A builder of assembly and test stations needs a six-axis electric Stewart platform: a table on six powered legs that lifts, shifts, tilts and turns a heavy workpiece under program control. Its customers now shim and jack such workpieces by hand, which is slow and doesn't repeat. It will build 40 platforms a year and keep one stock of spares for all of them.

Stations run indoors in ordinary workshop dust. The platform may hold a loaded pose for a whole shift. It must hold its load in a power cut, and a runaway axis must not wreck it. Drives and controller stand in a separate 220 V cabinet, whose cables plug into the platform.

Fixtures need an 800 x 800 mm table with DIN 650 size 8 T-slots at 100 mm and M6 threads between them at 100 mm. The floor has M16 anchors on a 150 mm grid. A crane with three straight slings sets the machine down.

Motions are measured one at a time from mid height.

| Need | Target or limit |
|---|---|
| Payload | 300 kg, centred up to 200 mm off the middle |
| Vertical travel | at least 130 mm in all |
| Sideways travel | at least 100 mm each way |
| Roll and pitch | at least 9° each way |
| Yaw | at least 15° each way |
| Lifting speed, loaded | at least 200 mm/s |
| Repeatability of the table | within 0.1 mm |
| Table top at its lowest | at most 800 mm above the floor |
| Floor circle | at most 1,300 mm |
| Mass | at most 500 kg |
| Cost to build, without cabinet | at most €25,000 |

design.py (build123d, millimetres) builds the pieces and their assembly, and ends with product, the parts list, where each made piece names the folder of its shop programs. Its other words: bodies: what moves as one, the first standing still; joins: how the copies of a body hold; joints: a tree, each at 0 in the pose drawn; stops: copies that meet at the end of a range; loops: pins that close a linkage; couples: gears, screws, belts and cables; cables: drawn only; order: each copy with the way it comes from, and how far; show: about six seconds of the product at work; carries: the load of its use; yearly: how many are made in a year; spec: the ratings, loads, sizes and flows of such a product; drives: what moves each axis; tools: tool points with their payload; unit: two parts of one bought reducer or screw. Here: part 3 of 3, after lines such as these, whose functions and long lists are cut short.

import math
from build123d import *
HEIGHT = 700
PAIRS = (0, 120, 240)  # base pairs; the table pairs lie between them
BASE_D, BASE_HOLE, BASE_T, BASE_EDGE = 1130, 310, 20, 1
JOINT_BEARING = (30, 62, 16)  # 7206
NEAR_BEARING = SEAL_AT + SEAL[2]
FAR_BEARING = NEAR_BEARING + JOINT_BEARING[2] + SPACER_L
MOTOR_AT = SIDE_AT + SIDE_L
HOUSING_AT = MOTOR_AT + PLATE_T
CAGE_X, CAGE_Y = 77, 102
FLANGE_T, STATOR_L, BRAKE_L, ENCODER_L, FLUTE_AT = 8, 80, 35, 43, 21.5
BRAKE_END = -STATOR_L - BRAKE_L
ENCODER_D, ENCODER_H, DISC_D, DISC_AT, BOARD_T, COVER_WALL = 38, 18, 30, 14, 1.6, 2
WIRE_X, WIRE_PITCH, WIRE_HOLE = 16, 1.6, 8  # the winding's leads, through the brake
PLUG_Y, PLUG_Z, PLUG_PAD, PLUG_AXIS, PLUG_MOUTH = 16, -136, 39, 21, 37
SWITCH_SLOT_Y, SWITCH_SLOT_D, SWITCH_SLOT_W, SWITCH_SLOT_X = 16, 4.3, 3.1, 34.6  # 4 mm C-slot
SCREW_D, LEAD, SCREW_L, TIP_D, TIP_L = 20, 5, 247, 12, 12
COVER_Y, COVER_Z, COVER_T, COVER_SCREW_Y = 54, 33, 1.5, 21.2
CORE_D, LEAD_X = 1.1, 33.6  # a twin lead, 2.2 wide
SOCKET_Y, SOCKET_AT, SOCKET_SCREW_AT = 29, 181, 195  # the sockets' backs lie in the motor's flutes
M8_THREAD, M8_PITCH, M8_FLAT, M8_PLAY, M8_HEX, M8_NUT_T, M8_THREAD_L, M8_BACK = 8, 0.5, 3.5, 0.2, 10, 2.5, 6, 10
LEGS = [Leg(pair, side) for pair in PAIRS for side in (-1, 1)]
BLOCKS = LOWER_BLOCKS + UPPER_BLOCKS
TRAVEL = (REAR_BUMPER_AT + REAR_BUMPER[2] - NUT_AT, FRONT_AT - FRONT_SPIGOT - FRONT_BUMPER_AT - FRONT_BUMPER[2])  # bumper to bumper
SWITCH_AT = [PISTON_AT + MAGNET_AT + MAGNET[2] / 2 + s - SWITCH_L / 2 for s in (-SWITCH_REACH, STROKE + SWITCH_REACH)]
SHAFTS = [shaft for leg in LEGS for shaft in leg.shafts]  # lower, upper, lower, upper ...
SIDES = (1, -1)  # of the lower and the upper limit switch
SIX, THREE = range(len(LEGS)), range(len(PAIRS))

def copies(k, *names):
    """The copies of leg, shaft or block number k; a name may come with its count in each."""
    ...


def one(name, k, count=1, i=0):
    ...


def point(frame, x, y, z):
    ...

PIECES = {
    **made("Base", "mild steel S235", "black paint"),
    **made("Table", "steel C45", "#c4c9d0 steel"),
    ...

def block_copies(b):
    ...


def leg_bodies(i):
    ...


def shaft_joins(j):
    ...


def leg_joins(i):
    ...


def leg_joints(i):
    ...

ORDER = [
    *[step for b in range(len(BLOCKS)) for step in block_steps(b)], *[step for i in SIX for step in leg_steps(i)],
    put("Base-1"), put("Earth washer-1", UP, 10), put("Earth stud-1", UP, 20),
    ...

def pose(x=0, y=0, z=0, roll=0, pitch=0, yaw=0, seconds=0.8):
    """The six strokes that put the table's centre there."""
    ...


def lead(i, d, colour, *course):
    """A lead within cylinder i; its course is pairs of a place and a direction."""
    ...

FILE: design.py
def leg_leads(i):
    """From the two receptacles to winding, brake and encoder, and from each limit switch down its slot and groove to its socket."""
    up, down, inward, plug = (0, 0, 1), (0, 0, -1), (-1, 0, 0), MOTOR_AT + PLUG_Z
    brake, board = MOTOR_AT + BRAKE_END, MOTOR_AT + BRAKE_END - ENCODER_H - BOARD_T
    behind, cups = -CAGE_X / 2 + CORE_D, -CAGE_X / 2 - COVER_T + (M8_THREAD_L + M8_BACK) / 2

    def abreast(y, *colours):
        return [(y + (k - (len(colours) - 1) / 2) * WIRE_PITCH, colour) for k, colour in enumerate(colours)]

    return [
        *[lead(i, 1.5, colour, ((PLUG_PAD, y, plug - 5), inward), ((WIRE_X, y, brake), up), ((WIRE_X, y, brake + BRAKE_L), up))
          for y, colour in abreast(-PLUG_Y, "red", "white", "black")],
        *[lead(i, 1.2, colour, ((PLUG_PAD, y, plug + 5), inward), ((WIRE_X + WIRE_HOLE, y, brake), up)) for y, colour in abreast(-PLUG_Y, "yellow", "yellow")],
        *[lead(i, 1.5, colour, ((PLUG_PAD, y, board - 2.5), inward), ((4, y, board - 2.5), inward)) for y, colour in abreast(PLUG_Y, "red", "blue")],
        # A switch's lead leaves its groove straight, clear of the edge, and only then bends aside to the socket's two cups
        *[lead(i, CORE_D, colour, *[((x, s * y + core * CORE_D / 2, z), down) for x, y, z in (
            (-LEAD_X, SWITCH_SLOT_Y, start), (-LEAD_X, SWITCH_SLOT_Y, HOUSING_AT), (behind, SWITCH_SLOT_Y, MOTOR_AT - 3),
            (behind, SOCKET_Y, MOTOR_AT - 20), (cups, SOCKET_Y, SOCKET_AT + 3))]) for s, start in zip(SIDES, SWITCH_AT) for core, colour in zip(SIDES, ("brown", "blue"))]]


MID = 75  # the table's rise at half stroke
PAYLOAD = 300
RATED_TORQUE, PEAK_TORQUE, MOTOR_RPM, EFFICIENCY = 2.4, 7.2, 3000, 0.9
NEWTONS_PER_NM = 2 * math.pi * EFFICIENCY / (LEAD / 1000)

product = {
    "name": "Six-axis servo-cylinder pose platform",
    "yearly": 40,
    "pieces": PIECES,
    "bodies": {"frame": ["Base-1"], "table": ["Table-1", *[c for b in range(len(PAIRS), len(BLOCKS)) for c in block_copies(b)]],
               **{name: held for i in SIX for name, held in leg_bodies(i).items()}},
    "joins": [*[join for j in range(len(SHAFTS)) for join in shaft_joins(j)], *[join for i in SIX for join in leg_joins(i)],
              *[[c, one("Joint block", b), "press"] for b in range(len(BLOCKS)) for c in copies(b, ("Block dowel", 2))]],
    "joints": [joint for i in SIX for joint in leg_joints(i)],
    "loops": [{"between": [f"upper shaft {i + 1}", "table"], "at": point(LEGS[i].shafts[1], 0, 0, z + JOINT_BEARING[2] / 2), "axis": LEGS[i].inward}
              for i in SIX[1:] for z in (NEAR_BEARING, FAR_BEARING)],
    "couples": [{"follows": f"motor {i + 1}", "drive": f"leg {i + 1}", "ratio": -360 / LEAD, "between": copies(i, "Ball screw", "Ball nut"), "unit": True} for i in SIX],
    "stops": [{"joint": f"leg {i + 1}", "at": end, "between": copies(i, *pair)} for i in SIX for end, pair in zip(TRAVEL, (("Ball nut", "Rear bumper"), ("Front bumper", "Front cap")))],
    "drives": [{"joint": f"leg {i + 1}", "by": copies(i, "Motor", "Motor rotor"), "rated": round(RATED_TORQUE * NEWTONS_PER_NM, -2), "peak": round(PEAK_TORQUE * NEWTONS_PER_NM, -2),
                "speed": MOTOR_RPM / 60 * LEAD, "brake": True} for i in SIX],
    "tools": [{"on": "Table-1", "at": [0, 0, HEIGHT], "payload_kg": PAYLOAD}],
    "carries": [{"on": ["Table-1"], "newtons": 10 * PAYLOAD}],
    # Controller, drives and supplies stand in a cabinet of their own. Its cables plug into each leg, where the machine's wiring ends.
    #   Strain relief: all four cables of a leg pass its clamp, and hang from there in a slack loop to the cable set's own clamp, which is bolted to the nearest M12 hole of the base.
    #   Motor rail: one 750 W servo drive a leg, from 220 V 50 Hz; 4.5 A rated, 13.5 A peak; U, V and W from the 30 A pins of the power receptacle by leads of 0.75 mm2.
    #     Each drive has its breaker, and trips on overload and on the winding's thermistor.
    #   Earth: each power receptacle's earth pin is bonded to its metal shell on the motor; the cabinet's own earth wire goes to the stud on the base.
    #   Brake rail: 24 V 0.5 A a leg, from the cabinet's supply through a brake relay; two more pins of the power receptacle and the yellow leads.
    #   Encoder rail: 5 V 0.15 A from the drive, with battery; from the encoder receptacle by a supply pair and a data pair to the encoder's board.
    #   Sensor rail: 24 V 20 mA a leg; two normally closed limit switches, each by its two-core lead to its own M8 socket, and on to the drive's limit inputs.
    #   The cabinet's two-channel stop button, and the door of the fence round the moving legs, stop all six drives under full torque, drop the brake relays,
    #     and take the torque off once the brakes have closed (stop category 1). In a power cut the brakes close by themselves, and the bumpers take what is left.
    "cables": [cable for i in SIX for cable in leg_leads(i)],
    "order": ORDER,
    "show": [pose(z=MID), pose(z=MID, roll=10), pose(z=MID, pitch=10), pose(z=MID, roll=-10), pose(z=MID, yaw=15), pose(x=90, z=MID - 5), pose(y=90, z=MID - 5),
             pose(z=2 * MID - 3), pose()],
    "spec": {"size": [BASE_D, BASE_D, HEIGHT],
             "grams": 430000,
             "loads": [{"on": "Table-1", "newtons": 10 * PAYLOAD, "way": [0, 0, -1], "at": [0, 0, HEIGHT]}]},
}
